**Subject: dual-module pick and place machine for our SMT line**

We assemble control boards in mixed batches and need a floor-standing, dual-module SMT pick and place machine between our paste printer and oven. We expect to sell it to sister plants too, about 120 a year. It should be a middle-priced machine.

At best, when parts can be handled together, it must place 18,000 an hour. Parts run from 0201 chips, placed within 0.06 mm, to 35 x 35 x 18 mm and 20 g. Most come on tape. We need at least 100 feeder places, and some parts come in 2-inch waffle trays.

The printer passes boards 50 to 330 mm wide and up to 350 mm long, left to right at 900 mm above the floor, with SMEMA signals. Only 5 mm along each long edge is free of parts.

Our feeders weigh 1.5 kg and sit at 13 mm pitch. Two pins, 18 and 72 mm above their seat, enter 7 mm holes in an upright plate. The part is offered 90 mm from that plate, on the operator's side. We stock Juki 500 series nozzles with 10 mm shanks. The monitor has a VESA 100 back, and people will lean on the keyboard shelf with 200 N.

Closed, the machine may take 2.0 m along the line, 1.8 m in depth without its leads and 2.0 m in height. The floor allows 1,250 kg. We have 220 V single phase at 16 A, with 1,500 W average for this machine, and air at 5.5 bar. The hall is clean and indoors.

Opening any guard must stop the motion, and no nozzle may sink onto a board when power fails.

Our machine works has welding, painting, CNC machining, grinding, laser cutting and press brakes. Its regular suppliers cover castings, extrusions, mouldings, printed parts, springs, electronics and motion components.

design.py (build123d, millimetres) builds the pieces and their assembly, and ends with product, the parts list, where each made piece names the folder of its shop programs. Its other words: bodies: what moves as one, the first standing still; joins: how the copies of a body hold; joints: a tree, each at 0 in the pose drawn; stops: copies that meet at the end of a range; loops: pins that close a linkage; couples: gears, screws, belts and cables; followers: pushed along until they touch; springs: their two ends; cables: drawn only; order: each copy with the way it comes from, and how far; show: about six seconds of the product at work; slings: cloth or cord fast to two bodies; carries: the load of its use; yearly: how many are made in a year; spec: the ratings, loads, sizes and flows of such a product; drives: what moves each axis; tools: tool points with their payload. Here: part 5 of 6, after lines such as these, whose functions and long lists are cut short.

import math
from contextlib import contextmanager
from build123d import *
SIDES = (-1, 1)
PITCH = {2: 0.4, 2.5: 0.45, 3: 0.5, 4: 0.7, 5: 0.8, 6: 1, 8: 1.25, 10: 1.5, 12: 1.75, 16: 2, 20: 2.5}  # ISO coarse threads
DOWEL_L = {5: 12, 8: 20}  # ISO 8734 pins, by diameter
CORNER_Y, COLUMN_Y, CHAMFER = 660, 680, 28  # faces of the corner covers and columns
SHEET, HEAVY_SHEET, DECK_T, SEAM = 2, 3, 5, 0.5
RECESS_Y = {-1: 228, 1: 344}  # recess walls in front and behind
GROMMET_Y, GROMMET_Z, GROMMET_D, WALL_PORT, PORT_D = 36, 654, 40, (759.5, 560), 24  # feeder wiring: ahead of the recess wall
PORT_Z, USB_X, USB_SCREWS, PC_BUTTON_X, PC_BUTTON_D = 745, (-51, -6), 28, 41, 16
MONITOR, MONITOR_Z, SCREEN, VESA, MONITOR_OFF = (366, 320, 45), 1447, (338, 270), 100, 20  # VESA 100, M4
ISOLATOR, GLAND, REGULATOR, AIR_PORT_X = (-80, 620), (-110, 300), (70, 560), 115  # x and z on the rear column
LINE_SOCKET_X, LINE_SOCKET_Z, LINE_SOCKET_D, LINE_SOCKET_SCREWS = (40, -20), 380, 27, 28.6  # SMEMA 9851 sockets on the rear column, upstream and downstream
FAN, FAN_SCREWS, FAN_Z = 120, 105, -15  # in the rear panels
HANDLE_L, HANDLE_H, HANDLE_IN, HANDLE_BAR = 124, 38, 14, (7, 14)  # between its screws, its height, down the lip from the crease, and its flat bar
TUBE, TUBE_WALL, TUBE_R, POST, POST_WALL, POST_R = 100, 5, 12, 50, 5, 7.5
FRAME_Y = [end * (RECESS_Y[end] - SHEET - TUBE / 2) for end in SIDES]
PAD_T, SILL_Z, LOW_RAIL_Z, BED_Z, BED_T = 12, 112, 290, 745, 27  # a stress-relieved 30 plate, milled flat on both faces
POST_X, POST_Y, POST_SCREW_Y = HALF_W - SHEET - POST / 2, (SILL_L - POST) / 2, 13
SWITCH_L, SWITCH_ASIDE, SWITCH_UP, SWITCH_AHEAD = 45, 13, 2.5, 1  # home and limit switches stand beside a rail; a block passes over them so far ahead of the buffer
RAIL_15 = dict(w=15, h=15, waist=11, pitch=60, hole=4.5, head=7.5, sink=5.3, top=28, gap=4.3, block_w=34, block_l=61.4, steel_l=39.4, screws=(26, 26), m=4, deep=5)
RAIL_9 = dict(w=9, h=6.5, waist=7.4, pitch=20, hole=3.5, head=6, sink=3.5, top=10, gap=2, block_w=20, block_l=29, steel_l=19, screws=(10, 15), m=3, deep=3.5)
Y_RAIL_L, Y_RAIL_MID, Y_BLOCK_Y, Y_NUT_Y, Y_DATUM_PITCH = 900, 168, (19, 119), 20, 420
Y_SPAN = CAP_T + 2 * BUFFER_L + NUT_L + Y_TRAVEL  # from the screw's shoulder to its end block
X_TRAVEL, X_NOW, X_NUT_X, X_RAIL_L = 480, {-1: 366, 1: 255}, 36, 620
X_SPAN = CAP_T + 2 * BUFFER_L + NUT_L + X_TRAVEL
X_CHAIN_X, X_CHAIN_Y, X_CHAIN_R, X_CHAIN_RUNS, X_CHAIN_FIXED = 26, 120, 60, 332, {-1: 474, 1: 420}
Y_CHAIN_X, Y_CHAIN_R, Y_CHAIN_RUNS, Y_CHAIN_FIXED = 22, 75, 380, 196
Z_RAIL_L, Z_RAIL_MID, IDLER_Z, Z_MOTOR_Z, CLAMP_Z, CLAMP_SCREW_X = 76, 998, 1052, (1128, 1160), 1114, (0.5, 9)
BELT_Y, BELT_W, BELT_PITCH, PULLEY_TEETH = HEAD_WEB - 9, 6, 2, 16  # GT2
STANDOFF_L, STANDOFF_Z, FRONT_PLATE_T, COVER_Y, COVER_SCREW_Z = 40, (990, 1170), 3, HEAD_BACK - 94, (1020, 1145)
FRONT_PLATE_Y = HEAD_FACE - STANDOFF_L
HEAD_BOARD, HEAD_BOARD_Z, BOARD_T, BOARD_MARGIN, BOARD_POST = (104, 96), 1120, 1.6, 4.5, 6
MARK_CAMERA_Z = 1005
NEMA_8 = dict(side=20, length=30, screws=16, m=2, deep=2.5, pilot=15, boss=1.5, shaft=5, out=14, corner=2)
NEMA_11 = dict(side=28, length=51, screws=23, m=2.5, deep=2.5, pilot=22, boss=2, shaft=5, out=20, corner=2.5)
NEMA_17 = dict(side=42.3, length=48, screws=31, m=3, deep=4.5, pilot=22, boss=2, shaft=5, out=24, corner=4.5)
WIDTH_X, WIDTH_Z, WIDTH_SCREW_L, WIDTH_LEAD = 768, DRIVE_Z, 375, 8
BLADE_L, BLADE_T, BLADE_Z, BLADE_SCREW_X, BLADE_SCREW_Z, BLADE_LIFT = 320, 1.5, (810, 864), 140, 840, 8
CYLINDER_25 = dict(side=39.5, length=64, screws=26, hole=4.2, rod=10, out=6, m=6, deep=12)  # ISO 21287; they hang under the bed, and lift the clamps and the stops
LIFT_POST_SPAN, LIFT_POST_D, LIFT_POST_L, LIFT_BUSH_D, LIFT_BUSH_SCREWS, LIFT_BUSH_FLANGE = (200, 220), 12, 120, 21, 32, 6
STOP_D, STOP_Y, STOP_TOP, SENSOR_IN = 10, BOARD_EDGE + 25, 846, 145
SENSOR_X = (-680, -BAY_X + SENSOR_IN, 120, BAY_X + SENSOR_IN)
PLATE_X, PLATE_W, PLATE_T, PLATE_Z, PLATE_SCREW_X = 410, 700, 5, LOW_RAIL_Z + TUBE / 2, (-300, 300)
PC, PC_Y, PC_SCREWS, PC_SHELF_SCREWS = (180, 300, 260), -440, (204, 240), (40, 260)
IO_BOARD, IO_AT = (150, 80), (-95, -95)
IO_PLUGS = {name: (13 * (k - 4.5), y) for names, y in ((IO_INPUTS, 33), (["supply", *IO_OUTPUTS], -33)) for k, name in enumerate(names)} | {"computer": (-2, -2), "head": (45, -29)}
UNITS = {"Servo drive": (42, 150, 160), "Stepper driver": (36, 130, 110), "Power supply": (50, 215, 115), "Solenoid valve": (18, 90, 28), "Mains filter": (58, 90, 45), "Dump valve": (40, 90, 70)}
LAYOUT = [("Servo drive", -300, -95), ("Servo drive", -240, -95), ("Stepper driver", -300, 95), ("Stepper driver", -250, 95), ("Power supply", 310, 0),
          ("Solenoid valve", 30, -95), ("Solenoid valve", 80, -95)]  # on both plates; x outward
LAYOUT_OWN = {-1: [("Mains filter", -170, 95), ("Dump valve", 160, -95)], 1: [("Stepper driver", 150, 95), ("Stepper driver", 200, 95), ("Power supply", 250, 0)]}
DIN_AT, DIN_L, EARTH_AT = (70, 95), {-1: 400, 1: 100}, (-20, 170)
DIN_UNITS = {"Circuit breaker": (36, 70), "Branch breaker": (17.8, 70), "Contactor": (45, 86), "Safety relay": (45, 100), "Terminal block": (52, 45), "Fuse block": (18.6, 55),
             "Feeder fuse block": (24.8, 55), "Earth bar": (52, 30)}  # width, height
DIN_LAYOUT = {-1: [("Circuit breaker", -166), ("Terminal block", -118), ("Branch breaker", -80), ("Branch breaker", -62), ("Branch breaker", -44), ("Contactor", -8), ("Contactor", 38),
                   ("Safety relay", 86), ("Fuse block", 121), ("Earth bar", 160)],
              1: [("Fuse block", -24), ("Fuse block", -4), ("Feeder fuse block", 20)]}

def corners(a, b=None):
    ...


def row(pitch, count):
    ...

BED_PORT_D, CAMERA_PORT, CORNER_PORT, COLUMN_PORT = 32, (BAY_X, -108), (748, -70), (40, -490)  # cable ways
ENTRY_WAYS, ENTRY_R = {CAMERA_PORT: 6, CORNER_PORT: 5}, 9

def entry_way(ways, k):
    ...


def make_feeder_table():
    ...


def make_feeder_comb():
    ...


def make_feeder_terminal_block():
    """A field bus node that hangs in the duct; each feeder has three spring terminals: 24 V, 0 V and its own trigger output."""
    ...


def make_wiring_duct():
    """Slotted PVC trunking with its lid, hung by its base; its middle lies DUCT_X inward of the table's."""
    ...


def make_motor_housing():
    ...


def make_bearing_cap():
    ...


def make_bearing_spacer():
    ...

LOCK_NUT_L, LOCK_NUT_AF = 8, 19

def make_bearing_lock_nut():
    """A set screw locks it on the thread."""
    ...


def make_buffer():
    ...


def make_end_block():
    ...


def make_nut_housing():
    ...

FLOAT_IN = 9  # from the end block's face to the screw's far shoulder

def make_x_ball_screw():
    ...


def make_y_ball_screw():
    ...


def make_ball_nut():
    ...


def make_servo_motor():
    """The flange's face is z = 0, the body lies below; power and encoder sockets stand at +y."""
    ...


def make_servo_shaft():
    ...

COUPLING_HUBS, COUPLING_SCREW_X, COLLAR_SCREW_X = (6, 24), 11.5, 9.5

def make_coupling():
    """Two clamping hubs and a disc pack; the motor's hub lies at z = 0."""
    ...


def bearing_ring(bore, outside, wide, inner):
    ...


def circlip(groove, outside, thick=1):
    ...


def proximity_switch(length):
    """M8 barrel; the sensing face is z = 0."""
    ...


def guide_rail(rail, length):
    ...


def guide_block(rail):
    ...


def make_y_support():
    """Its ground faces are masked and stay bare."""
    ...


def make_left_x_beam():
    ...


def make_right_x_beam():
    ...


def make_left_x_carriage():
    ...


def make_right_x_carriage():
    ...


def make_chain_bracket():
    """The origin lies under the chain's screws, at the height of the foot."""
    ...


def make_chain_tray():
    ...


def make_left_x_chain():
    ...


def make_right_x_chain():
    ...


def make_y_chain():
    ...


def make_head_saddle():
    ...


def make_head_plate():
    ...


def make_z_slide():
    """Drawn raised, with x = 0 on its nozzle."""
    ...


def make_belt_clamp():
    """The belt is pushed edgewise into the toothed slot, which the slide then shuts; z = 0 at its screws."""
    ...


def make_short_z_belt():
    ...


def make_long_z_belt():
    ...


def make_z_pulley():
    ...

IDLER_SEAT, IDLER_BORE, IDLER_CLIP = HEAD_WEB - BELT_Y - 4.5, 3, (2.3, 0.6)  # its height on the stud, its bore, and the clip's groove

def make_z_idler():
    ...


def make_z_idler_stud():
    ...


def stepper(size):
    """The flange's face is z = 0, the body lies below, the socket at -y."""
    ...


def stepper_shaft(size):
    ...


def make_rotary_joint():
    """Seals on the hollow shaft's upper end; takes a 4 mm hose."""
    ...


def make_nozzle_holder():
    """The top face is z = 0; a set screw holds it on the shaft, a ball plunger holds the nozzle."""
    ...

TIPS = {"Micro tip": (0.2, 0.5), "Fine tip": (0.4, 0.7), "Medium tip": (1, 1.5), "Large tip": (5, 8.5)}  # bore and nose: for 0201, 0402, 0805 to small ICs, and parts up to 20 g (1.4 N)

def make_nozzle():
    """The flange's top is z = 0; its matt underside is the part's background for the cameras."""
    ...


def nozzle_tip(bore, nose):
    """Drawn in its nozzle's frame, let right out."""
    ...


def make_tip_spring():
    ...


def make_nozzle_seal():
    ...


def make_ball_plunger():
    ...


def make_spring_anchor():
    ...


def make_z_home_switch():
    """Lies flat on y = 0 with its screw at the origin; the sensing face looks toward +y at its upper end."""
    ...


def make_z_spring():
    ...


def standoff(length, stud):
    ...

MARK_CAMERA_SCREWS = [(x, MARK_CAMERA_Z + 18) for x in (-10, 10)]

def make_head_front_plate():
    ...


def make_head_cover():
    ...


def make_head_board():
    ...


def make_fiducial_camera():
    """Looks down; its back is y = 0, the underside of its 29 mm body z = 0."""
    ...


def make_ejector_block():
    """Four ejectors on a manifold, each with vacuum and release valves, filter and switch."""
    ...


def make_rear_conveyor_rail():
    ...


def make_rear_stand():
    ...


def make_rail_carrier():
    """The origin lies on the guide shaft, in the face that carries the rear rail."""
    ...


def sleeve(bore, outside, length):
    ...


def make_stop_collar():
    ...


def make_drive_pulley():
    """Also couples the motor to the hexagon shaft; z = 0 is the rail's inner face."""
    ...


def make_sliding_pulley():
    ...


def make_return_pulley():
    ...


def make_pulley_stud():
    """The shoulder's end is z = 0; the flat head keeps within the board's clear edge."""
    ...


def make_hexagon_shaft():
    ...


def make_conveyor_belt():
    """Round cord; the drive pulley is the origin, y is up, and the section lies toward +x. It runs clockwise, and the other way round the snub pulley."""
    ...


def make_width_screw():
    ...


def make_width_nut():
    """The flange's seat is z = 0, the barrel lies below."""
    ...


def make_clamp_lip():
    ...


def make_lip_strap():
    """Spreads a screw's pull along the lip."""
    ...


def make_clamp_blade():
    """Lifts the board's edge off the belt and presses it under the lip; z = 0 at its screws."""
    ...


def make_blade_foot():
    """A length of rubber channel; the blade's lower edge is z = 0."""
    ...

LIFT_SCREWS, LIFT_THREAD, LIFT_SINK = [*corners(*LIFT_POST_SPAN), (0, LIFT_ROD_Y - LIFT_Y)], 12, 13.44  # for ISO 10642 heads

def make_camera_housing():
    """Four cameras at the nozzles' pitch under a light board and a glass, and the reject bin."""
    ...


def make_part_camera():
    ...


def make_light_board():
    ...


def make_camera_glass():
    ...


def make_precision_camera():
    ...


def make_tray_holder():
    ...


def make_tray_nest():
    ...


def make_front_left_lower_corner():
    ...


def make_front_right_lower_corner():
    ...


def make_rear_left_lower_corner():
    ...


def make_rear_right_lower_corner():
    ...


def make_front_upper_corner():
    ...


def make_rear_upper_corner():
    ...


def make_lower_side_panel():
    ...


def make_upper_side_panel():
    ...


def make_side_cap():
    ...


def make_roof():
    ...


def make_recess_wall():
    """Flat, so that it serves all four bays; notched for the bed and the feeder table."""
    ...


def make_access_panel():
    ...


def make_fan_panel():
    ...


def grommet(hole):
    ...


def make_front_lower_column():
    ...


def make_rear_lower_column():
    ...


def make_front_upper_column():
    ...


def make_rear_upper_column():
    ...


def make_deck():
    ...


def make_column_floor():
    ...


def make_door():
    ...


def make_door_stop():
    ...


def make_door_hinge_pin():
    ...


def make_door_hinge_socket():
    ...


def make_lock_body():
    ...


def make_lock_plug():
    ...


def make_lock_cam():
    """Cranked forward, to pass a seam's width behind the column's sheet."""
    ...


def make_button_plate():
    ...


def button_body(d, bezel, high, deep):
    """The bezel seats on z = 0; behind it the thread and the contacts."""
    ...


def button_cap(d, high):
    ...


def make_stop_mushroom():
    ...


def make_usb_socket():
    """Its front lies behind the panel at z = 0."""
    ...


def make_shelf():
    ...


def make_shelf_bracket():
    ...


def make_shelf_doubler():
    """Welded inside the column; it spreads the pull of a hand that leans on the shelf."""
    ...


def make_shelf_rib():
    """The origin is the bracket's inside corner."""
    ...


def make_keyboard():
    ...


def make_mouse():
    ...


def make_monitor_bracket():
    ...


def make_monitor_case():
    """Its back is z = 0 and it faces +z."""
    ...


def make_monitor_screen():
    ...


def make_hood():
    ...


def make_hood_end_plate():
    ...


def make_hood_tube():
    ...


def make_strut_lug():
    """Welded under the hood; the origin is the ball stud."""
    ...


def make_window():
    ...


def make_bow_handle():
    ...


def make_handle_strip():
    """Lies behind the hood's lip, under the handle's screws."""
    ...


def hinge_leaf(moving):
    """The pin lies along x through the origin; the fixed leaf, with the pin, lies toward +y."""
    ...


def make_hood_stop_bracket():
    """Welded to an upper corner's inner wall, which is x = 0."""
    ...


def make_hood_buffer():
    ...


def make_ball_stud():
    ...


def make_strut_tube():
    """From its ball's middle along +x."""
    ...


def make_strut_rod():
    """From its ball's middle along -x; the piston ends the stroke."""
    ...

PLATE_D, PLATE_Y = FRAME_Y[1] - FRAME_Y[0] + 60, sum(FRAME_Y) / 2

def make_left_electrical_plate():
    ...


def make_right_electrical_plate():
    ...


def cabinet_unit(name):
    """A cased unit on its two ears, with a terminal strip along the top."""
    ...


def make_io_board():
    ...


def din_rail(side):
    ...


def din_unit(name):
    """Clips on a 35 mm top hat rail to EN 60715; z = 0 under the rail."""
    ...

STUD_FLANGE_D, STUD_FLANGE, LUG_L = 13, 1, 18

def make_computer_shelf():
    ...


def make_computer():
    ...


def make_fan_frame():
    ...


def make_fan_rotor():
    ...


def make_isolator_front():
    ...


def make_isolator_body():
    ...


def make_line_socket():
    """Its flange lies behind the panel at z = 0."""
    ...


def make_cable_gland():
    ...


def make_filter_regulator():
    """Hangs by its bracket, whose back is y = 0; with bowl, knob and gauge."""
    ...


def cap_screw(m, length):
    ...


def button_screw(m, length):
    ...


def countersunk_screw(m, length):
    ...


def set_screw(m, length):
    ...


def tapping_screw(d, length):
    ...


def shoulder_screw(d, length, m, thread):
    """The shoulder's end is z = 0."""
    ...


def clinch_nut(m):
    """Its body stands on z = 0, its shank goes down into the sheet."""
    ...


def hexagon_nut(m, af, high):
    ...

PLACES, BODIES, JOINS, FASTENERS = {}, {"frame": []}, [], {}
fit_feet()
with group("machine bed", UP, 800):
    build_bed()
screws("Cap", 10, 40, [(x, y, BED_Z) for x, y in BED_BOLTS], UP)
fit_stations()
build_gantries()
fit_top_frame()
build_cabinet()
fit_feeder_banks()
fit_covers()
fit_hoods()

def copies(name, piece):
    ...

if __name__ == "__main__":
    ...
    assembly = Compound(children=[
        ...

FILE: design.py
        *copies("Stop collar", make_stop_collar()),  # Stop collar
        *copies("Belt motor", stepper(NEMA_17)),  # Belt motor
        *copies("Belt motor shaft", stepper_shaft(NEMA_17)),  # Belt motor shaft
        *copies("Drive pulley", make_drive_pulley()),  # Drive pulley
        *copies("Hexagon shaft", make_hexagon_shaft()),  # Hexagon shaft
        *copies("Width motor", stepper(NEMA_17)),  # Width motor
        *copies("Width screw", make_width_screw()),  # Width screw
        *copies("Rear conveyor rail", make_rear_conveyor_rail()),  # Rear conveyor rail
        *copies("Rail carrier", make_rail_carrier()),  # Rail carrier
        *copies("Ball bush", sleeve(12.04, 21, 30)),  # Ball bush
        *copies("Width nut", make_width_nut()),  # Width nut
        *copies("Sliding pulley", make_sliding_pulley()),  # Sliding pulley
        *copies("Pulley bearing outer ring", bearing_ring(12, 21, 5, inner=False)),  # Pulley bearing outer ring
        *copies("Pulley bearing inner ring", bearing_ring(12, 21, 5, inner=True)),  # Pulley bearing inner ring
        *copies("Circlip 12", circlip(11.5, 14.8)),  # Circlip 12
        *copies("Rear stand", make_rear_stand()),  # Rear stand
        *copies("Return pulley", make_return_pulley()),  # Return pulley
        *copies("Pulley stud", make_pulley_stud()),  # Pulley stud
        *copies("Conveyor belt", make_conveyor_belt()),  # Conveyor belt
        *copies("Clamp blade", make_clamp_blade()),  # Clamp blade
        *copies("Blade foot", make_blade_foot()),  # Blade foot
        *copies("Blade screw", shoulder_screw(4, BLADE_T + 0.2, 3, 5)),  # Blade screw
        *copies("Clamp lip", make_clamp_lip()),  # Clamp lip
        *copies("Lip strap", make_lip_strap()),  # Lip strap
        *copies("Camera housing", make_camera_housing()),  # Camera housing
        *copies("Part camera", make_part_camera()),  # Part camera
        *copies("Light board", make_light_board()),  # Light board
        *copies("Camera glass", make_camera_glass()),  # Camera glass
        *copies("Precision camera", make_precision_camera()),  # Precision camera
        *copies("Tray holder", make_tray_holder()),  # Tray holder
        *copies("Tray nest", make_tray_nest()),  # Tray nest
        *copies("Chain tray", make_chain_tray()),  # Chain tray
        *copies("Clinch nut M4", clinch_nut(4)),  # Clinch nut M4
        *copies("Y support", make_y_support()),  # Y support
        *copies("Y rail", guide_rail(RAIL_15, Y_RAIL_L)),  # Y rail
        *copies("Y rail block", guide_block(RAIL_15)),  # Y rail block
        *copies("Motor housing", make_motor_housing()),  # Motor housing
        *copies("Fixed bearing outer ring", bearing_ring(12, 28, 8, inner=False)),  # Fixed bearing outer ring
        *copies("Fixed bearing inner ring", bearing_ring(12, 28, 8, inner=True)),  # Fixed bearing inner ring
        *copies("Bearing cap", make_bearing_cap()),  # Bearing cap
        *copies("Buffer", make_buffer()),  # Buffer
        *copies("Y ball screw", make_y_ball_screw()),  # Y ball screw
        *copies("Y ball nut", make_ball_nut()),  # Y ball nut
        *copies("Nut housing", make_nut_housing()),  # Nut housing
        *copies("Bearing spacer", make_bearing_spacer()),  # Bearing spacer
        *copies("Bearing lock nut", make_bearing_lock_nut()),  # Bearing lock nut
        *copies("End block", make_end_block()),  # End block
        *copies("Home switch", proximity_switch(SWITCH_L)),  # Home switch
        *copies("Limit switch", proximity_switch(SWITCH_L)),  # Limit switch
        *copies("Nut M8x1", hexagon_nut(8, 13, 4)),  # Nut M8x1
        *copies("Floating bearing outer ring", bearing_ring(10, 26, 8, inner=False)),  # Floating bearing outer ring
        *copies("Floating bearing inner ring", bearing_ring(10, 26, 8, inner=True)),  # Floating bearing inner ring
        *copies("Circlip 10", circlip(9.6, 13.2)),  # Circlip 10
        *copies("Coupling", make_coupling()),  # Coupling
        *copies("Servo motor", make_servo_motor()),  # Servo motor
        *copies("Servo shaft", make_servo_shaft()),  # Servo shaft
        *copies("Left X beam", make_left_x_beam()),  # Left X beam
        *copies("X rail", guide_rail(RAIL_15, X_RAIL_L)),  # X rail
        *copies("X rail block", guide_block(RAIL_15)),  # X rail block
        *copies("X ball screw", make_x_ball_screw()),  # X ball screw
        *copies("X ball nut", make_ball_nut()),  # X ball nut
        *copies("Left X carriage", make_left_x_carriage()),  # Left X carriage
        *copies("Head saddle", make_head_saddle()),  # Head saddle
        *copies("Head plate", make_head_plate()),  # Head plate
        *copies("Z motor", stepper(NEMA_11)),  # Z motor
        *copies("Z motor shaft", stepper_shaft(NEMA_11)),  # Z motor shaft
        *copies("Z pulley", make_z_pulley()),  # Z pulley
        *copies("Z idler", make_z_idler()),  # Z idler
        *copies("Z idler stud", make_z_idler_stud()),  # Z idler stud
        *copies("Idler clip", circlip(IDLER_CLIP[0], 6, IDLER_CLIP[1])),  # Idler clip
        *copies("Belt clamp", make_belt_clamp()),  # Belt clamp
        *copies("Short Z belt", make_short_z_belt()),  # Short Z belt
        *copies("Z rail", guide_rail(RAIL_9, Z_RAIL_L)),  # Z rail
        *copies("Z rail block", guide_block(RAIL_9)),  # Z rail block
        *copies("Z slide", make_z_slide()),  # Z slide
        *copies("Rotation motor", stepper(NEMA_8)),  # Rotation motor
        *copies("Rotation shaft", stepper_shaft(NEMA_8)),  # Rotation shaft
        *copies("Rotary joint", make_rotary_joint()),  # Rotary joint
        *copies("Nozzle holder", make_nozzle_holder()),  # Nozzle holder
        *copies("Nozzle", make_nozzle()),  # Nozzle
        *copies("Tip spring", make_tip_spring()),  # Tip spring
        *copies("Micro tip", nozzle_tip(*TIPS["Micro tip"])),  # Micro tip
        *copies("Fine tip", nozzle_tip(*TIPS["Fine tip"])),  # Fine tip
        *copies("Nozzle seal", make_nozzle_seal()),  # Nozzle seal
        *copies("Ball plunger", make_ball_plunger()),  # Ball plunger
        *copies("Spring anchor", make_spring_anchor()),  # Spring anchor
        *copies("Clamp screw", tapping_screw(2.2, 9.5)),  # Clamp screw
        *copies("Long Z belt", make_long_z_belt()),  # Long Z belt
        *copies("Medium tip", nozzle_tip(*TIPS["Medium tip"])),  # Medium tip
        *copies("Large tip", nozzle_tip(*TIPS["Large tip"])),  # Large tip
        *copies("Long standoff", standoff(STANDOFF_L, 6)),  # Long standoff
        *copies("Head front plate", make_head_front_plate()),  # Head front plate
        *copies("Z home switch", make_z_home_switch()),  # Z home switch

        *copies("Fiducial camera", make_fiducial_camera()),  # Fiducial camera
        *copies("Board standoff", standoff(BOARD_POST, 3)),  # Board standoff
        *copies("Head board", make_head_board()),  # Head board
        *copies("Z spring", make_z_spring()),  # Z spring
        *copies("Head cover", make_head_cover()),  # Head cover
        *copies("Ejector block", make_ejector_block()),  # Ejector block
        *copies("Chain bracket", make_chain_bracket()),  # Chain bracket
        *copies("Left X chain", make_left_x_chain()),  # Left X chain
        *copies("Y chain", make_y_chain()),  # Y chain
        *copies("Right X beam", make_right_x_beam()),  # Right X beam
        *copies("Right X carriage", make_right_x_carriage()),  # Right X carriage
        *copies("Right X chain", make_right_x_chain()),  # Right X chain
        *copies("Left electrical plate", make_left_electrical_plate()),  # Left electrical plate
        *copies("Servo drive", cabinet_unit("Servo drive")),  # Servo drive
        *copies("Stepper driver", cabinet_unit("Stepper driver")),  # Stepper driver
        *copies("Power supply", cabinet_unit("Power supply")),  # Power supply
        *copies("Solenoid valve", cabinet_unit("Solenoid valve")),  # Solenoid valve
        *copies("Mains filter", cabinet_unit("Mains filter")),  # Mains filter
        *copies("Dump valve", cabinet_unit("Dump valve")),  # Dump valve
        *copies("IO board", make_io_board()),  # IO board
        *copies("Earth screw", button_screw(5, 8)),  # Earth screw
        *copies("DIN rail", din_rail(-1)),  # DIN rail
        *copies("Short DIN rail", din_rail(1)),  # Short DIN rail
        *copies("Circuit breaker", din_unit("Circuit breaker")),  # Circuit breaker
        *copies("Contactor", din_unit("Contactor")),  # Contactor
        *copies("Safety relay", din_unit("Safety relay")),  # Safety relay
        *copies("Terminal block", din_unit("Terminal block")),  # Terminal block
        *copies("Fuse block", din_unit("Fuse block")),  # Fuse block
        *copies("Branch breaker", din_unit("Branch breaker")),  # Branch breaker
        *copies("Feeder fuse block", din_unit("Feeder fuse block")),  # Feeder fuse block
        *copies("Earth bar", din_unit("Earth bar")),  # Earth bar
        *copies("Right electrical plate", make_right_electrical_plate()),  # Right electrical plate
        *copies("Computer shelf", make_computer_shelf()),  # Computer shelf
        *copies("Computer", make_computer()),  # Computer
        *copies("Recess wall", make_recess_wall()),  # Recess wall
        *copies("Small grommet", grommet(PORT_D)),  # Small grommet
        *copies("Feeder table", make_feeder_table()),  # Feeder table
        *copies("Feeder comb", make_feeder_comb()),  # Feeder comb
        *copies("Wiring duct", make_wiring_duct()),  # Wiring duct
        *copies("Feeder terminal block", make_feeder_terminal_block()),  # Feeder terminal block
        *copies("Front lower column", make_front_lower_column()),  # Front lower column
        *copies("Deck", make_deck()),  # Deck
        *copies("Door stop", make_door_stop()),  # Door stop
        *copies("Door", make_door()),  # Door
        *copies("Door hinge pin", make_door_hinge_pin()),  # Door hinge pin
        *copies("Door hinge socket", make_door_hinge_socket()),  # Door hinge socket
        *copies("Lock body", make_lock_body()),  # Lock body
        *copies("Lock plug", make_lock_plug()),  # Lock plug
        *copies("Lock nut", hexagon_nut(12, 14, 3)),  # Lock nut
        *copies("Lock cam", make_lock_cam()),  # Lock cam
        *copies("USB socket", make_usb_socket()),  # USB socket
        *copies("Computer button", button_body(PC_BUTTON_D, 18, 2, 28)),  # Computer button
        *copies("Computer button cap", button_cap(PC_BUTTON_D, 2)),  # Computer button cap
        *copies("Computer button nut", hexagon_nut(16, 19, 3)),  # Computer button nut
        *copies("Front left lower corner", make_front_left_lower_corner()),  # Front left lower corner
        *copies("Grommet", grommet(GROMMET_D)),  # Grommet
        *copies("Access panel", make_access_panel()),  # Access panel
        *copies("Front upper corner", make_front_upper_corner()),  # Front upper corner
        *copies("Hood stop bracket", make_hood_stop_bracket()),  # Hood stop bracket
        *copies("Hood buffer", make_hood_buffer()),  # Hood buffer
        *copies("Hood switch", proximity_switch(36)),  # Hood switch
        *copies("Nut M4", hexagon_nut(4, 7, 3.2)),  # Nut M4
        *copies("Front right lower corner", make_front_right_lower_corner()),  # Front right lower corner
        *copies("Front upper column", make_front_upper_column()),  # Front upper column
        *copies("Column floor", make_column_floor()),  # Column floor
        *copies("Button plate", make_button_plate()),  # Button plate
        *copies("Start button", button_body(22, 28, 8, 40)),  # Start button
        *copies("Start button cap", button_cap(22, 8)),  # Start button cap
        *copies("Start button nut", hexagon_nut(22, 25, 3)),  # Start button nut
        *copies("Reset button", button_body(22, 28, 8, 40)),  # Reset button
        *copies("Reset button cap", button_cap(22, 8)),  # Reset button cap
        *copies("Reset button nut", hexagon_nut(22, 25, 3)),  # Reset button nut
        *copies("Stop button", button_body(22, 28, 8, 40)),  # Stop button
        *copies("Stop mushroom", make_stop_mushroom()),  # Stop mushroom
        *copies("Stop button nut", hexagon_nut(22, 25, 3)),  # Stop button nut
        *copies("Shelf doubler", make_shelf_doubler()),  # Shelf doubler
        *copies("Shelf bracket", make_shelf_bracket()),  # Shelf bracket
        *copies("Shelf rib", make_shelf_rib()),  # Shelf rib
        *copies("Shelf", make_shelf()),  # Shelf
        *copies("Monitor bracket", make_monitor_bracket()),  # Monitor bracket
        *copies("Clinch nut M5", clinch_nut(5)),  # Clinch nut M5
        *copies("Monitor case", make_monitor_case()),  # Monitor case
        *copies("Monitor screen", make_monitor_screen()),  # Monitor screen
        *copies("Rear lower column", make_rear_lower_column()),  # Rear lower column
        *copies("Isolator body", make_isolator_body()),  # Isolator body
        *copies("Isolator front", make_isolator_front()),  # Isolator front
        *copies("Cable gland", make_cable_gland()),  # Cable gland
        *copies("Cable gland nut", hexagon_nut(20, 24, 5)),  # Cable gland nut
        *copies("Line socket", make_line_socket()),  # Line socket
        *copies("Filter regulator", make_filter_regulator()),  # Filter regulator
        *copies("Rear right lower corner", make_rear_right_lower_corner()),  # Rear right lower corner
        *copies("Fan panel", make_fan_panel()),  # Fan panel
        *copies("Fan frame", make_fan_frame()),  # Fan frame
        *copies("Fan rotor", make_fan_rotor()),  # Fan rotor
        *copies("Rear upper corner", make_rear_upper_corner()),  # Rear upper corner
        *copies("Rear left lower corner", make_rear_left_lower_corner()),  # Rear left lower corner
        *copies("Rear upper column", make_rear_upper_column()),  # Rear upper column
        *copies("Roof", make_roof()),  # Roof
        *copies("Side cap", make_side_cap()),  # Side cap
        *copies("Lower side panel", make_lower_side_panel()),  # Lower side panel
        *copies("Upper side panel", make_upper_side_panel()),  # Upper side panel
        *copies("Keyboard", make_keyboard()),  # Keyboard
        *copies("Mouse", make_mouse()),  # Mouse
        *copies("Ball stud", make_ball_stud()),  # Ball stud
        *copies("Nut M6", hexagon_nut(6, 10, 5.2)),  # Nut M6
        *copies("Hood", make_hood()),  # Hood
        *copies("Hood tube", make_hood_tube()),  # Hood tube
        *copies("Hood end plate", make_hood_end_plate()),  # Hood end plate
        *copies("Strut lug", make_strut_lug()),  # Strut lug
        *copies("Window", make_window()),  # Window
        *copies("Bow handle", make_bow_handle()),  # Bow handle
        *copies("Handle strip", make_handle_strip()),  # Handle strip
        *copies("Hinge fixed leaf", hinge_leaf(False)),  # Hinge fixed leaf
        *copies("Hinge moving leaf", hinge_leaf(True)),  # Hinge moving leaf
        *copies("Strut tube", make_strut_tube()),  # Strut tube
        *copies("Strut rod", make_strut_rod()),  # Strut rod
        *copies("Button screw M3x6", button_screw(3, 6)),  # Button screw M3x6
        *copies("Button screw M3x8", button_screw(3, 8)),  # Button screw M3x8
        *copies("Button screw M4x10", button_screw(4, 10)),  # Button screw M4x10
        *copies("Button screw M4x12", button_screw(4, 12)),  # Button screw M4x12
        *copies("Button screw M4x16", button_screw(4, 16)),  # Button screw M4x16
        *copies("Button screw M4x6", button_screw(4, 6)),  # Button screw M4x6
        *copies("Button screw M4x8", button_screw(4, 8)),  # Button screw M4x8
        *copies("Button screw M5x10", button_screw(5, 10)),  # Button screw M5x10
        *copies("Button screw M5x12", button_screw(5, 12)),  # Button screw M5x12
        *copies("Button screw M5x8", button_screw(5, 8)),  # Button screw M5x8
        *copies("Cap screw M10x40", cap_screw(10, 40)),  # Cap screw M10x40
        *copies("Cap screw M2.5x6", cap_screw(2.5, 6)),  # Cap screw M2.5x6
        *copies("Cap screw M2x6", cap_screw(2, 6)),  # Cap screw M2x6
        *copies("Cap screw M3x10", cap_screw(3, 10)),  # Cap screw M3x10
        *copies("Cap screw M3x12", cap_screw(3, 12)),  # Cap screw M3x12
        *copies("Cap screw M3x8", cap_screw(3, 8)),  # Cap screw M3x8
        *copies("Cap screw M4x12", cap_screw(4, 12)),  # Cap screw M4x12
        *copies("Cap screw M4x16", cap_screw(4, 16)),  # Cap screw M4x16
        *copies("Cap screw M4x20", cap_screw(4, 20)),  # Cap screw M4x20
        *copies("Cap screw M4x70", cap_screw(4, 70)),  # Cap screw M4x70
        *copies("Cap screw M4x8", cap_screw(4, 8)),  # Cap screw M4x8
        *copies("Cap screw M5x12", cap_screw(5, 12)),  # Cap screw M5x12
        *copies("Cap screw M5x16", cap_screw(5, 16)),  # Cap screw M5x16
        *copies("Cap screw M5x20", cap_screw(5, 20)),  # Cap screw M5x20
        *copies("Cap screw M5x40", cap_screw(5, 40)),  # Cap screw M5x40
        *copies("Cap screw M6x12", cap_screw(6, 12)),  # Cap screw M6x12
        *copies("Cap screw M6x20", cap_screw(6, 20)),  # Cap screw M6x20
        *copies("Cap screw M8x12", cap_screw(8, 12)),  # Cap screw M8x12
        *copies("Cap screw M8x25", cap_screw(8, 25)),  # Cap screw M8x25
        *copies("Cap screw M8x40", cap_screw(8, 40)),  # Cap screw M8x40
        *copies("Countersunk screw M6x16", countersunk_screw(6, 16)),  # Countersunk screw M6x16
        *copies("Panel screw M3x6", button_screw(3, 6)),  # Panel screw M3x6
        *copies("Panel screw M3x8", button_screw(3, 8)),  # Panel screw M3x8
        *copies("Panel screw M5x10", button_screw(5, 10)),  # Panel screw M5x10
        *copies("Set screw M3x4", set_screw(3, 4)),  # Set screw M3x4
        *copies("Set screw M3x5", set_screw(3, 5)),  # Set screw M3x5
        *copies("Set screw M4x10", set_screw(4, 10)),  # Set screw M4x10
    ])

# ---------------------------------------------------------------- the product

WHITE, BLACK, RED, GREY = "#e9e8e0 paint", "#1b1b1d paint", "#e01208 paint", "#8f959e paint"
ANODISED, STEEL, SHEET_STEEL, ALUMINIUM, STAINLESS = "#17181a anodised", "mild steel S235", "steel DC01", "aluminium 6061-T6", "stainless steel 303"
MADE = {
    (STEEL, BLACK): ["Bed", "Sill", "Middle sill", "Leg", "Low rail", "Top rail", "Tie", "Brace", "Corner post", "Eave rail", "Eave lug", "Roof rail", "Strut hanger", "Corner pad", "Middle pad", "Foot boss", "Bed pad"],
    (STEEL, "#b4b6b0 paint"): ["Y support"],
    (STEEL, RED): ["Strut lug", "Handle strip", "Hood tube"],
    (STEEL, WHITE): ["Deck", "Column floor", "Shelf doubler"],
    ("structural steel S355", "blackened steel"): ["Bearing cap", "Lift table"],
    (SHEET_STEEL, "blackened steel"): ["Lip strap"],
    (SHEET_STEEL, WHITE): ["Front left lower corner", "Front right lower corner", "Rear left lower corner", "Rear right lower corner", "Lower side panel", "Roof", "Recess wall", "Access panel", "Fan panel",
                           "Front lower column", "Rear lower column", "Front upper column", "Rear upper column", "Door", "Door stop", "Shelf", "Shelf bracket", "Shelf rib"],
    (SHEET_STEEL, BLACK): ["Front upper corner", "Rear upper corner", "Upper side panel", "Side cap", "Hood stop bracket", "Monitor bracket", "Chain bracket", "Chain tray", "Tray holder"],
    (SHEET_STEEL, RED): ["Hood", "Hood end plate"],
    (SHEET_STEEL, GREY): ["Button plate"],
    ("aluminium 5052-H32", "aluminium"): ["Left electrical plate", "Right electrical plate", "Computer shelf"],
    (ALUMINIUM, "aluminium"): ["Feeder table", "Support post", "Drive pulley", "Z slide"],
    (ALUMINIUM, "#6d6c68 anodised"): ["Feeder comb", "Front stand", "Rear stand", "Rail carrier"],
    (ALUMINIUM, ANODISED): ["Motor housing", "End block", "Nut housing", "Left X beam", "Right X beam", "Left X carriage", "Right X carriage", "Head saddle", "Head plate", "Front conveyor rail",
                            "Rear conveyor rail", "Camera housing", "Tray nest", "Front pier", "Rear pier"],
    ("aluminium 5052-H32", ANODISED): ["Head front plate", "Head cover"],
    (STAINLESS, "stainless steel"): ["Bearing spacer", "Nozzle holder", "Sliding pulley", "Hexagon shaft", "Lift rod", "Stop pin"],
    ("stainless steel 304", "stainless steel"): ["Clamp lip", "Clamp blade"],
    ("spring steel", "bright steel"): ["Z spring"],
    ("acetal (POM)", "black plastic"): ["Return pulley"],
    ("PA12", "black plastic"): ["Belt clamp"],
    ("rubber NBR", "black rubber"): ["Buffer"],
    ("acrylic", "#0b0b0d plastic"): ["Window"],
    ("acrylic", "clear"): ["Camera glass"],
    ("FR4", "green plastic"): ["Head board", "Light board", "IO board"],
}


def thread(d, start, end, male=False, pitch=None):
    return {"male": male, "d": d, "pitch": pitch or PITCH[d], "from": list(start), "to": list(end)}


def taps(d, points, z, depth):
    return [thread(d, (x, y, z), (x, y, z + depth)) for x, y in points]


def stud(d, z0, z1, pitch=None):
    return [thread(d, (0, 0, z0), (0, 0, z1), True, pitch)]


def ring(d, high, pitch):
    return [thread(d, (0, 0, 0), (0, 0, high), pitch=pitch)]


def motor_taps(size):
    return taps(size["m"], corners(size["screws"]), 0, -size["deep"])


def block_taps(rail):
    return taps(rail["m"], corners(*rail["screws"]), rail["top"], -rail["deep"])


def unit(name, *parts):
    """A bought unit; each part is (piece, material, finish, grams), with its threads if it has any."""
    return {piece: {"bought": name, "material": material, "finish": finish, "grams": grams, **({"threads": threads[0]} if threads else {})} for piece, material, finish, grams, *threads in parts}


def push_button(name, piece, cap, colour, d, grams):
    pitch = 1.5 if d > 16 else 1
    return unit(name, (piece, "brass", "chrome", grams, stud(d, -0.5, -14, pitch)), (cap, "PC", colour, grams / 6), (piece + " nut", "brass", "chrome", d / 6, ring(d, 3, pitch)))


HARD, PLATED, BRIGHT = "bearing steel", ("zinc steel", "zinc steel"), ("bearing steel", "bright steel")
BOUGHT = [
    unit("levelling foot 100 x M20 with rubber pad", ("Levelling foot", "steel", "chrome", 900, stud(20, 39, 144)), ("Foot pad", "rubber", "black rubber", 50)),
    unit("heavy swivel castor 72 with nylon wheel, 400 kg", ("Castor plate", *PLATED, 280), ("Castor fork", "steel", "black paint", 190), ("Castor axle", *PLATED, 40), ("Castor wheel", "PA6", "black plastic", 135)),
    unit("slotted wiring duct 40 x 32 with lid", ("Wiring duct", "PVC", "#a9a9a4 plastic", 100)),
    *[unit(f"profile rail 15 x {length} with two preloaded blocks", (f"{axis} rail", HARD, "blackened steel" if axis == "X" else "bright steel", 1.45 * length), (f"{axis} rail block", HARD, "grey steel", 180, block_taps(RAIL_15)))
      for axis, length in (("X", X_RAIL_L), ("Y", Y_RAIL_L))],
    unit(f"miniature profile rail 9 x {Z_RAIL_L} with block", ("Z rail", *BRIGHT, 26), ("Z rail block", *BRIGHT, 16, block_taps(RAIL_9))),
    *[unit(f"ball screw and nut 16 x 20, thread {span + FLOAT_IN} long, C5", (f"{axis} ball screw", HARD, "grey steel", 1.55 * span + 60, stud(12, -22, -36, 1)), (f"{axis} ball nut", HARD, "grey steel", 280))
      for axis, span in (("X", X_SPAN), ("Y", Y_SPAN))],
    unit("angular contact bearing 7001, 12 x 28 x 8, matched", ("Fixed bearing outer ring", *BRIGHT, 15), ("Fixed bearing inner ring", *BRIGHT, 7)),
    unit("AC servo motor 400 W 220 V, 60 flange, 1.27 N m, 17 bit encoder", ("Servo motor", "aluminium", "black paint", 1200), ("Servo shaft", "steel", "bright steel", 108)),
    unit("clamping disc coupling 32 x 30, bores 14 and 10", ("Coupling", "aluminium", "aluminium", 50, [thread(3, (COUPLING_SCREW_X, -0.5, z), (COUPLING_SCREW_X, -9, z)) for z in COUPLING_HUBS])),
    unit("bearing lock nut M12 x 1, 19 across flats, for a set screw", ("Bearing lock nut", "steel", "blackened steel", 12, ring(12, LOCK_NUT_L, 1) + [thread(3, (0, 6, LOCK_NUT_L / 2), (0, LOCK_NUT_AF / 2, LOCK_NUT_L / 2))])),
    *[unit(f"inductive switch M8 x {SWITCH_L}, flush, 3 mm on all metals, 24 V, PNP, {contact}", (name, "brass", "chrome", 17, stud(8, 0, SWITCH_L, 1))) for name, contact in (("Home switch", "NO"), ("Limit switch", "NC"))],
    unit("flat inductive switch 8 x 8 x 24, 3 mm on all metals, 24 V, PNP", ("Z home switch", "PBT", "dark grey plastic", 2)),
    *[unit(f"hardened dowel pin {d} m6 x {length}, steel, ISO 8734", (f"Dowel pin {d}x{length}", "hardened steel, 60 HRC", "ground steel", round(0.00616 * d * d * length, 1))) for d, length in DOWEL_L.items()],
    *[unit(f"hardened diamond locating pin {d} x {length}, steel, shank m6, head g6", (f"Diamond pin {d}x{length}", "hardened steel, 60 HRC", "ground steel", round(0.005 * d * d * length, 1))) for d, length in DOWEL_L.items()],
    *[unit(f"split cable entry 32, {ENTRY_WAYS[port]} ways for leads of 2.5 to 4", (name, "rubber NBR", "black rubber", 11)) for name, port in (("Cable entry", CAMERA_PORT), ("Corner cable entry", CORNER_PORT))],
    unit("fail-safe inductive switch M8, 2 mm, 24 V, two channels", ("Hood switch", "brass", "chrome", 14, stud(8, 0, 36, 1))),
    unit("external circlip DIN 471, 10", ("Circlip 10", "spring steel", "blackened steel", 0.4)),
    unit("external circlip DIN 471, 12", ("Circlip 12", "spring steel", "blackened steel", 0.5)),
    *[unit(f"cable chain 32 x 20, radius {radius}, with end brackets", (name, "PA6", "black plastic", grams)) for name, radius, grams in (("Left X chain", X_CHAIN_R, 130), ("Right X chain", X_CHAIN_R, 130), ("Y chain", Y_CHAIN_R, 155))],
    unit("stepper motor NEMA 11 x 51, 0.12 N m, 0.7 A", ("Z motor", "laminated steel", "black paint", 190, motor_taps(NEMA_11)), ("Z motor shaft", "steel", "bright steel", 6)),
    unit("hollow shaft stepper motor NEMA 8 x 30, 0.02 N m, 0.6 A, with rotary joint", ("Rotation motor", "laminated steel", "black paint", 55, motor_taps(NEMA_8)), ("Rotation shaft", "steel", "bright steel", 6),
         ("Rotary joint", "brass", "brass", 10)),
    unit("timing pulley GT2, 16 teeth, bore 5", ("Z pulley", "aluminium", "aluminium", 3, [thread(3, (0, 2.5, 3), (0, 6.5, 3))])),
    unit("toothed idler GT2, 16 teeth, on its own bearings, bore 3", ("Z idler", "aluminium", "aluminium", 3)),
    *[unit(f"timing belt GT2 x 6, {2 * (z - IDLER_Z) + PULLEY_TEETH * BELT_PITCH} long", (name, "rubber", "black rubber", 2)) for name, z in zip(("Short Z belt", "Long Z belt"), Z_MOTOR_Z)],
    unit("cantilever shaft 3 x 11 on a hexagon foot, M3, with clip groove", ("Z idler stud", "stainless steel", "stainless steel", 1.7, stud(3, 0, -3.8))),
    unit("retaining washer DIN 6799, 2.3", ("Idler clip", "spring steel", "blackened steel", 0.08)),
    unit("spring anchor post 4 x 19.5, M3", ("Spring anchor", "stainless steel", "stainless steel", 1.8, stud(3, 0, -3))),
    unit("O-ring 9.8 x 1, NBR", ("Nozzle seal", "rubber NBR", "black rubber", 0.03)),
    unit("sprung pick-up nozzle, Juki 500 series, hardened and black, with ceramic tip", ("Nozzle", "hardened steel", "blackened steel", 11), ("Tip spring", "spring steel", "bright steel", 0.12),
         *[(name, "zirconia ceramic", "black plastic", round(0.8 + nose / 12, 1)) for name, (_, nose) in TIPS.items()]),
    unit("short ball plunger M3 x 5, 3 N", ("Ball plunger", "stainless steel", "stainless steel", 0.2, stud(3, 0, -5))),
    *[unit(f"hexagon standoff M3 x {length}, male and female", (name, "brass", "brass", 0.2 * length, stud(3, 0, -tail) + taps(3, [(0, 0)], length, -min(length - 0.6, 8))))
      for name, length, tail in (("Long standoff", STANDOFF_L, 6), ("Board standoff", BOARD_POST, 3))],
    unit("fiducial camera 29 x 29 with lens and ring light, 12 V 3 W", ("Fiducial camera", "aluminium", "black paint", 95, [thread(3, (x, 0, z - MARK_CAMERA_Z), (x, -6, z - MARK_CAMERA_Z)) for x, z in MARK_CAMERA_SCREWS])),
    unit("vacuum ejector manifold, 4 stations with valves and switches, 24 V 6 W", ("Ejector block", "PBT", "dark grey plastic", 240)),
    unit("stepper motor NEMA 17 x 48, 0.55 N m, 2 A", ("Belt motor", "laminated steel", "black paint", 350, motor_taps(NEMA_17)), ("Belt motor shaft", "steel", "bright steel", 6)),
    unit(f"lead screw stepper motor 17 x 48, Tr8 x 8, {WIDTH_SCREW_L} long, 2 A", ("Width motor", "laminated steel", "black paint", 364, motor_taps(NEMA_17)), ("Width screw", "stainless steel", "bright steel", 125),
         ("Width nut", "brass", "brass", 14)),
    unit("hardened linear shaft 12 h6", ("Guide shaft", HARD, "chrome", 350)),
    unit("linear ball bush 12 x 21 x 30", ("Ball bush", *BRIGHT, 32)),
    unit("clamping collar 12 x 28 x 10", ("Stop collar", "steel", "blackened steel", 36, [thread(3, (COLLAR_SCREW_X, -0.5, 5), (COLLAR_SCREW_X, -9, 5))])),
    unit("round drive belt 2 mm, antistatic, weldable, 1140 long", ("Conveyor belt", "polyurethane rubber", "green rubber", 4.4)),
    unit("flat head shoulder screw 5 x 4, M4, hardened", ("Pulley stud", "alloy steel", "blackened steel", 1.7, stud(4, 0, -8))),
    unit("shoulder screw 4 x 1.7, M3", ("Blade screw", "stainless steel", "stainless steel", 1.3, stud(3, 0, -5))),
    unit("long linear ball bush 12 x 21 x 57, two-hole flange", ("Lift bush", *BRIGHT, 100)),
    unit(f"hardened linear shaft 12 h6 x {LIFT_POST_L}, tapped M6", ("Lift post", HARD, "chrome", 103, taps(6, [(0, 0)], 0, -LIFT_THREAD))),
    unit("board back-up pin with a magnet in its foot of 20, set to height", ("Back-up pin", "stainless steel", "stainless steel", 30), ("Pin magnet", "neodymium magnet", "chrome", 4)),
    unit("rubber edge channel for 1.5 sheet, NBR 60 Shore A, 20 long", ("Blade foot", "rubber NBR", "black rubber", 0.7)),
    unit("compact air cylinder 25 x 25 with throttle fittings", ("Lift cylinder", "aluminium", "aluminium", 205),
         ("Lift cylinder rod", "stainless steel", "stainless steel", 36, taps(CYLINDER_25["m"], [(0, 0)], CYLINDER_25["length"] + CYLINDER_25["out"], -CYLINDER_25["deep"]))),
    unit("photoelectric sensor M12, 100 mm with background suppression, 24 V, PNP", ("Board sensor", "brass", "chrome", 30, stud(12, -5, -62, 1))),
    unit("barrel camera 20 x 50 with lens, 12 V 1 W", ("Part camera", "aluminium", "black paint", 35)),
    unit("precision camera 44 x 44 with lens and ring light, 12 V 4 W", ("Precision camera", "aluminium", "black paint", 320)),
    unit("AC servo drive 400 W, 220 V, 2.8 A, 8.4 A peak, with quick stop and safe torque off", ("Servo drive", "PC-ABS", "dark grey plastic", 900)),
    unit("four axis stepper driver 24 V, 2.5 A a phase", ("Stepper driver", "aluminium", "black paint", 450)),
    unit("enclosed power supply 220 V to 24 V 14.6 A", ("Power supply", "aluminium", "aluminium", 760)),
    unit("solenoid valve 5/2, 24 V 3 W", ("Solenoid valve", "aluminium", "aluminium", 120)),
    unit("mains filter 250 V 16 A", ("Mains filter", "steel", "zinc steel", 260)),
    unit("soft-start and dump valve 3/2, G1/4, 24 V 3 W", ("Dump valve", "aluminium", "aluminium", 380)),
    *[unit(f"top hat rail 35 x 7.5, EN 60715, {DIN_L[side]} long", (name, *PLATED, 0.35 * DIN_L[side])) for name, side in (("DIN rail", -1), ("Short DIN rail", 1))],
    unit("circuit breaker C16, 2 poles", ("Circuit breaker", "PA6", "white plastic", 220)),
    unit("circuit breaker C10, pole and neutral", ("Branch breaker", "PA6", "white plastic", 115)),
    unit("contactor 18 A with mirror contact, coil 24 V", ("Contactor", "PA6", "grey plastic", 350)),
    unit("safety relay, two channels, feedback loop, direct and delayed contacts, 24 V", ("Safety relay", "PA6", "yellow plastic", 300)),
    unit("terminal block, 10 ways", ("Terminal block", "PA6", "grey plastic", 110)),
    unit("earth terminal bar, 16 ways", ("Earth bar", "PA6", "green plastic", 120)),
    unit("fuse terminals, 4 ways, with fuses 5 x 20, T6.3 A", ("Feeder fuse block", "PA6", "black plastic", 60)),
    unit("SMEMA socket, CPC 17, 14 poles, square flange with threads", ("Line socket", "PA6", "black plastic", 18, taps(3, corners(LINE_SOCKET_SCREWS), 0, -5))),
    unit("fuse terminals, 3 ways, with fuses 5 x 20, T4 A", ("Fuse block", "PA6", "black plastic", 45)),
    unit("earthing weld stud M5 x 8 with a 13 flange, coppered", ("Earth stud", STEEL, "copper", 2.3, stud(5, STUD_FLANGE, STUD_FLANGE + 8))),
    unit("toothed lock washer DIN 6797, 5.3", ("Earth washer", *PLATED, 0.2)),
    unit("tinned ring cable lug 2.5 mm2, hole 5.3", ("Earth lug", "copper", "copper", 2.5)),
    unit("CAN bus output block, 30 trigger outputs with supply terminals, 24 V 6.3 A, self-adhesive", ("Feeder terminal block", "PA6", "grey plastic", 170)),
    unit("industrial computer with motion and image capture cards, 220 V 200 W", ("Computer", "steel", "dark grey paint", 7500)),
    unit("axial fan 120 x 120 x 25, 24 V 4 W", ("Fan frame", "PBT", "black plastic", 100, taps(4, corners(FAN_SCREWS), 0, 25)), ("Fan rotor", "PBT", "dark grey plastic", 70)),
    unit("main switch 16 A, 2 poles, plate 48 x 48", ("Isolator front", "ABS", "yellow plastic", 17), ("Isolator body", "PA6", "black plastic", 60, taps(4, corners(36), -SHEET, -12))),
    unit("cable gland M20 with nut", ("Cable gland", "PA6", "black plastic", 10, stud(20, 0, -10, 1.5)), ("Cable gland nut", "PA6", "black plastic", 2, ring(20, 5, 1.5))),
    unit("filter regulator G1/4, 20 micron, with gauge and bracket", ("Filter regulator", "aluminium", "light grey paint", 330)),
    unit("cable grommet 40 x 32", ("Grommet", "rubber", "black rubber", 5)),
    unit("cable grommet 24 x 16", ("Small grommet", "rubber", "black rubber", 2.5)),
    unit("weld-on bullet hinge 10 x 40", ("Door hinge pin", STEEL, WHITE, 14), ("Door hinge socket", STEEL, WHITE, 9)),
    unit("cam lock 12 x 9 with cranked cam", ("Lock body", "zinc", "chrome", 5, stud(12, 0, -9, 1)), ("Lock plug", "brass", "blackened steel", 4), ("Lock nut", "brass", "chrome", 1.4, ring(12, 3, 1)), ("Lock cam", *PLATED, 6)),
    unit("panel USB socket with lead", ("USB socket", "PVC", "black plastic", 12, taps(3, [(x, 0) for x in row(USB_SCREWS, 2)], 0, -8))),
    push_button("push button 16 mm, 1 NO", "Computer button", "Computer button cap", "stainless steel", 16, 18),
    push_button("push button 22 mm, green, 1 NO", "Start button", "Start button cap", "#0c6b2a plastic", 22, 42),
    push_button("push button 22 mm, white, 1 NO", "Reset button", "Reset button cap", "white plastic", 22, 42),
    push_button("emergency stop switch 22 mm, metal, mushroom 40, 2 NC", "Stop button", "Stop mushroom", "#d0201c plastic", 22, 60),
    unit("17 inch monitor, 220 V 20 W, VESA 100", ("Monitor case", "ABS", "black plastic", 2000, taps(4, corners(VESA), 0, 9)), ("Monitor screen", "glass", "#3a2428 plastic", 600)),
    unit("USB keyboard", ("Keyboard", "ABS", "black plastic", 500)),
    unit("USB mouse", ("Mouse", "ABS", "black plastic", 90)),
    unit("flat bow handle 14 x 7 x 124, M4", ("Bow handle", "aluminium", "aluminium", 45, taps(4, [(x, 0) for x in row(HANDLE_L, 2)], 0, 10))),
    unit("butt hinge 60 x 64", ("Hinge fixed leaf", "stainless steel", "stainless steel", 42), ("Hinge moving leaf", "stainless steel", "stainless steel", 30)),
    unit("rubber buffer 15 x 15, stud M4", ("Hood buffer", "rubber", "black rubber", 6, stud(4, 0, -10))),
    unit("gas spring 6/15 with damped end stop, stroke 100, length 265, 200 N, ball sockets", ("Ball stud", *PLATED, 6, stud(6, 0, -10)), ("Strut tube", STEEL, "black paint", 70), ("Strut rod", "steel", "chrome", 36)),
]
STANDARD = {"Earth screw": "ISO7380 M5x8", "Nut M5": "ISO4032 M5", "Nut M20": "ISO4032 M20", "Nut M4": "ISO4032 M4", "Nut M6": "ISO4032 M6", "Nut M8x1": "ISO4035 M8x1", "Nut M12x1": "ISO4035 M12x1",
            "Clinch nut M4": "CLINCH M4", "Clinch nut M5": "CLINCH M5", "Clamp screw": "TAPPING 2.2x9.5", "Floating bearing outer ring": "BEARING 6000",
            "Floating bearing inner ring": "BEARING 6000", "Pulley bearing outer ring": "BEARING 6801", "Pulley bearing inner ring": "BEARING 6801"}
PIECES = {name: {"folder": name.lower().replace(" ", "_"), "material": material, "finish": finish} for (material, finish), names in MADE.items() for name in names}
PIECES |= {name: entry for parts in BOUGHT for name, entry in parts.items()} | {name: {"bought": size} for name, size in STANDARD.items()}
PIECES |= {name: entry | ({"finish": "blackened steel"} if name.startswith(("Cap", "Panel")) else {}) for name, entry in FASTENERS.items()}
PIECES["Bed"]["threads"] = [thread(12, (x, STOP_Y, 0), (x, STOP_Y, -BED_T), pitch=1) for x in SENSOR_X]
PIECES["Hood"]["inside"] = "#3a070b paint"
for name in ("Circlip 10", "Circlip 12", "Idler clip", "Left X chain", "Right X chain", "Y chain"):
    PIECES[name]["flexible"] = True

# Supplies and circuits
# 220 V 16 A in 2.5 mm2: cord - main switch - C16 breaker - filter - terminal block; from there to a C10 breaker, and through two contactors in series to two more; 1.5 mm2 behind each C10
#   C10, always live: logic supply, computer, and from the computer's outlet the monitor (2.8 A)
#   C10, behind the contactors: both left servo drives (5.6 A); C10, behind the contactors: both right drives, motor supply and feeder supply (9.3 A)
#   each servo drive (2.8 A, 8.4 peak) has one power and one encoder cable to its motor
# Earth, 2.5 mm2: the cord's core goes straight to the earth bar; from there a lead to each plate, column, access panel and beam, to frame, bed and chain tray, and on to the door, each on its own lug
# 24 V motors, 14.6 A: a T4 fuse and a 0.75 mm2 lead for each of six four-axis stepper drivers; two for each head's Z (0.7 A) and rotation motors (0.6 A), one for the belts, one for the width (2 A)
# 24 V feeders, 14.6 A: a T6.3 fuse for each bank (30 idle at 40 mA and four stepping at 0.75 A: 4.2 A; 10.8 A in all, since a head picks from one bank at a time)
#   each bank's block has a CAN lead to the computer, and steps each of its 30 feeders by an output of its own
# 24 V logic, 14.6 A, through three T4 fuses: safety relay and both IO boards (2.5 A fuse each), which feed lights, fans, sensors and the head boards (1 A fuse)
# Inputs of each IO board: home and limit of X and Y, width home, two board sensors, start, safety, and the neighbour's SMEMA contact, which a relay on the board answers
#   through its head board: four vacuum switches and four Z home switches; X and Y run only while all four nozzles are up
# 5 V and 12 V from the computer's cards: field bus, IO ribbons, eleven cameras, USB
# Stop: both mushrooms and four hood switches in two channels to the safety relay; a white button resets it, if the mirror contacts of both contactors have closed
#   at once: quick stop of the servo drives (from 1 m/s in 13 mm), the dump valve, and the supply of the clamp and stop valves on both IO boards
#   after 0.2 s: safe torque off, and both contactors. No axis has a brake; springs lift the nozzles
# Air, 5.5 bar: hose - regulator - dump valve - valves - clamp and stop cylinders; from ahead of the dump valve through both chains to the ejectors, so that no part drops;
#   vacuum through rotary joint, shaft and holder to each nozzle
CABLES, BEND_R = [], 3.6  # in diameters
LOOP_X, LOOP_Y, LOOP_Z, LOOP_R = 9, FRONT_PLATE_Y + 2, 1100, 11.5  # each rotation motor's high-flex lead is tied to its slide and to the front plate, and rolls in a loop between them
HOOD_LEAD_X = POST_X + 15  # the hood switches' leads run down the corner posts, outside the X chains' reach
JACKET, LIVE, EARTH, AIR = "black rubber", "#8c1616 rubber", "#7aa21c rubber", "#16181c plastic"
MAINS, DIRECT, CORE_D, BRANCH_D = ("#5a3a22 rubber", "#2a4f9c rubber"), (LIVE, JACKET), 3.6, 7.5  # single cores of 2.5 mm2, and 3 x 1.5 mm2 in a jacket


def cable(d, *way, side=1, finish=JACKET):
    """The way is its corners, each rounded (a fourth number is the radius); a body's name stands ahead of those that ride on it. side=-1 mirrors it."""
    bodies, points, radii, through = ["frame"], [], [], []
    for item in way:
        if isinstance(item, str):
            bodies[-1] = item
        else:
            points.append(Vector(side * item[0], item[1], item[2]))
            radii.append(item[3] if len(item) > 3 else BEND_R * d)
            bodies.append(bodies[-1])
    runs = [(b - a).normalized() for a, b in zip(points, points[1:])]
    for body, point, radius, before, after in zip(bodies, points, radii, runs[:1] + runs, runs + runs[-1:]):
        reach = radius * (before - after).length / (before + after).length
        for place, run in ((point - before * reach, before), (point + after * reach, after)):
            if not through or math.dist(through[-1][1], place) > 0.5:
                through.append([body, [round(v, 2) for v in place], [round(v, 4) for v in run]])
    CABLES.append({"d": d, "finish": finish, "through": through})


def rise(terminal, level):
    """From a terminal straight up or down to the level at which its lead runs."""
    return [terminal, (*terminal[:2], level)]


def fall(level, terminal):
    return rise(terminal, level)[::-1]


def strip(name, k, along, side=1):
    """A place on the terminal strip of a plate's k-th unit of this name."""
    x, y = [(x, y) for unit, x, y in LAYOUT + LAYOUT_OWN[side] if unit == name][k]
    return side * (PLATE_X + x), PLATE_Y + y + along, PLATE_Z + PLATE_T + UNITS[name][2]


def din(name, across, along, k=0, side=-1):
    """A terminal on top of a rail's k-th unit of this name."""
    x = [x for unit, x in DIN_LAYOUT[side] if unit == name][k]
    return side * (PLATE_X + DIN_AT[0]) + x + across, PLATE_Y + DIN_AT[1] + along, PLATE_Z + PLATE_T + DIN_UNITS[name][1]


def ways(name, column, line, side=-1):
    """One of four by four terminals."""
    return din(name, row(DIN_UNITS[name][0] / 4, 4)[column], row(11, 4)[line], side=side)


def io(name, side):
    """Seen from the right module, since the boards are not mirrored."""
    x, y = IO_PLUGS[name]
    return PLATE_X + IO_AT[0] + side * x, PLATE_Y + IO_AT[1] + y, PLATE_Z + PLATE_T + BOARD_POST + BOARD_T


def across(point, side=-1):
    return side * point[0], *point[1:]


def entry(port, k, level):
    """Over the k-th way of a cable entry in the bed."""
    x, y = entry_way(ENTRY_WAYS[port], k)
    return port[0] + x, port[1] + y, level


def link(d, a, level, b, **words):
    cable(d, *rise(a, level), *fall(level, b), **words)


def cores(finishes, a, level, b):
    """Two single cores side by side."""
    pitch = 0.6 * CORE_D / math.dist(a[:2], b[:2])
    for way, finish in zip(SIDES, finishes):
        x, y = way * pitch * (b[1] - a[1]), way * pitch * (a[0] - b[0])
        link(CORE_D, (a[0] + x, a[1] + y, a[2]), level, (b[0] + x, b[1] + y, b[2]), finish=finish)


PC_BACK, PC_TOP, GATE_X, GATE_Y = PC_Y + PC[1] / 2, SILL_Z + TUBE + PLATE_T + PC[2], 100, (FRAME_Y[0] + TUBE / 2 + 15, FRAME_Y[1] - TUBE / 2 - 15)  # leads pass beside the middle legs
SHAFT_Y, ON_BED = 625, BED_Z + 15  # and drop through the columns' decks here; the level of the leads that run along the bed


def to_computer(start, level, x):
    """To a socket in its back, or from a higher level down to one in its top."""
    socket = [(x, PC_BACK, level)] if level < PC_TOP else fall(level, (x, PC_BACK - 20, PC_TOP))
    return [*rise(start, level), (start[0], FRAME_Y[0], level), (x, FRAME_Y[0], level), *socket]

def gate(end, x, level):
    """From a column into the cabinet."""
    return [(x, end * RECESS_Y[end], level), (x, GATE_Y[end > 0], level)]


def down_column(end, x, side, level):
    """Down a column to this height, and into the cabinet."""
    return [(x, end * SHAFT_Y, level), *gate(end, side * GATE_X, level)]


def wire_mains():
    (x, z), switch, inside, stripped = (-GLAND[0], GLAND[1]), (-ISOLATOR[0], ISOLATOR[1]), COLUMN_Y - SHEET - 38, COLUMN_Y - 9
    cable(9.5, (x, 880, 5), (x, 760, 5), (x, 760, z), (x, stripped, z))
    for way, finish, level in zip(SIDES, MAINS, (594, 572)):
        cable(CORE_D, (x + 2 * way, stripped, z + 1.2), (x + 2 * way, 595, z + 1.2), (switch[0] + 10 * way, 595, switch[1] - 10), (switch[0] + 10 * way, inside, switch[1] - 10), finish=finish)
        cable(CORE_D, (switch[0] + 10 * way, inside, switch[1] + 10), (switch[0] + 10 * way, 560, switch[1] + 10), *gate(1, 3 * way - GATE_X - 30, level), *fall(level, din("Circuit breaker", 9 * way, 15)), finish=finish)
    level = 460
    cable(CORE_D, (x, stripped, z - 2.4), (x, 560, z - 2.4), (-70, 420, level), *gate(1, -70, level), *fall(level, ways("Earth bar", 3, 3)), finish=EARTH)
    for a, level, b in ((din("Circuit breaker", 0, -15), 580, strip("Mains filter", 0, -22, -1)), (strip("Mains filter", 0, 22, -1), 566, din("Terminal block", 0, 17)),
                        (din("Terminal block", -15, 0), 470, din("Branch breaker", 0, 15)), (din("Terminal block", 15, -15), 516, din("Contactor", 0, 15)),
                        (din("Contactor", 0, -15), 452, din("Contactor", 0, 15, 1)), (din("Contactor", -14, -15, 1), 522, din("Branch breaker", 0, 15, 1)),
                        (din("Contactor", 14, -15, 1), 508, din("Branch breaker", 0, 15, 2))):
        cores(MAINS, a, level, b)
    link(BRANCH_D, din("Branch breaker", 0, -7), 504, strip("Power supply", 0, 85, -1))
    cable(BRANCH_D, *to_computer(din("Branch breaker", 0, -17), 452, -70))
    for k, fed, levels in ((1, [("Servo drive", 1, -1), ("Servo drive", 0, -1)], (552, 542)), (2, [("Servo drive", 0, 1), ("Servo drive", 1, 1), ("Power supply", 1, 1), ("Power supply", 0, 1)], (550, 556, 532, 500))):
        starts = [din("Branch breaker", 0, -15, k)] + [strip(name, n, 45, side) for name, n, side in fed]
        for start, level, (name, n, side) in zip(starts, levels, fed):
            link(BRANCH_D, start, level, strip(name, n, 55, side))


def wire_supplies():
    cores(DIRECT, strip("Power supply", 0, 60, -1), 548, din("Fuse block", 0, 16))
    link(4, din("Fuse block", -6, -18), 466, across(io("supply", -1)))
    link(4, din("Fuse block", 6, -18), 568, io("supply", 1))
    link(3, din("Fuse block", 0, -6), 532, ways("Safety relay", 2, 1))
    for k, (along, level) in enumerate(((87, 590), (76, 554))):
        cores(DIRECT, strip("Power supply", 0, along), level, din("Fuse block", 0, 16, k, 1))
    drivers = ((0, -1, 476), (1, -1, 512), (0, 1, 484), (1, 1, 480), (2, 1, 530), (3, 1, 536))
    for n, (k, side, level) in enumerate(drivers):
        link(5, din("Fuse block", 6 * (n % 3 - 1), -6 * (n % 3) - 6, n // 3, 1), level, strip("Stepper driver", k, 44, side))
    cores(DIRECT, strip("Power supply", 1, 85), 476, din("Feeder fuse block", 0, 0, 0, 1))


def wire_safety():
    for k, (column, level) in enumerate(((0, 460), (1, 512))):
        link(4, ways("Safety relay", column, 1), level, din("Contactor", 0, 0, k))  # coil and mirror contact
    drives = [(1, -1), (0, -1), (0, 1), (1, 1)]
    starts = [ways("Safety relay", 3, 1)] + [strip("Servo drive", k, 26, side) for k, side in drives]
    for start, level, (k, side) in zip(starts, (520, 520, 520, 520), drives):
        link(4, start, level, strip("Servo drive", k, 33, side))
    link(3, ways("Safety relay", 0, 0), 462, strip("Dump valve", 0, -26, -1))
    for side, column, level in zip(SIDES, (2, 3), (462, 552)):
        link(3, ways("Safety relay", column, 0), level, across(io("safety", side), side))
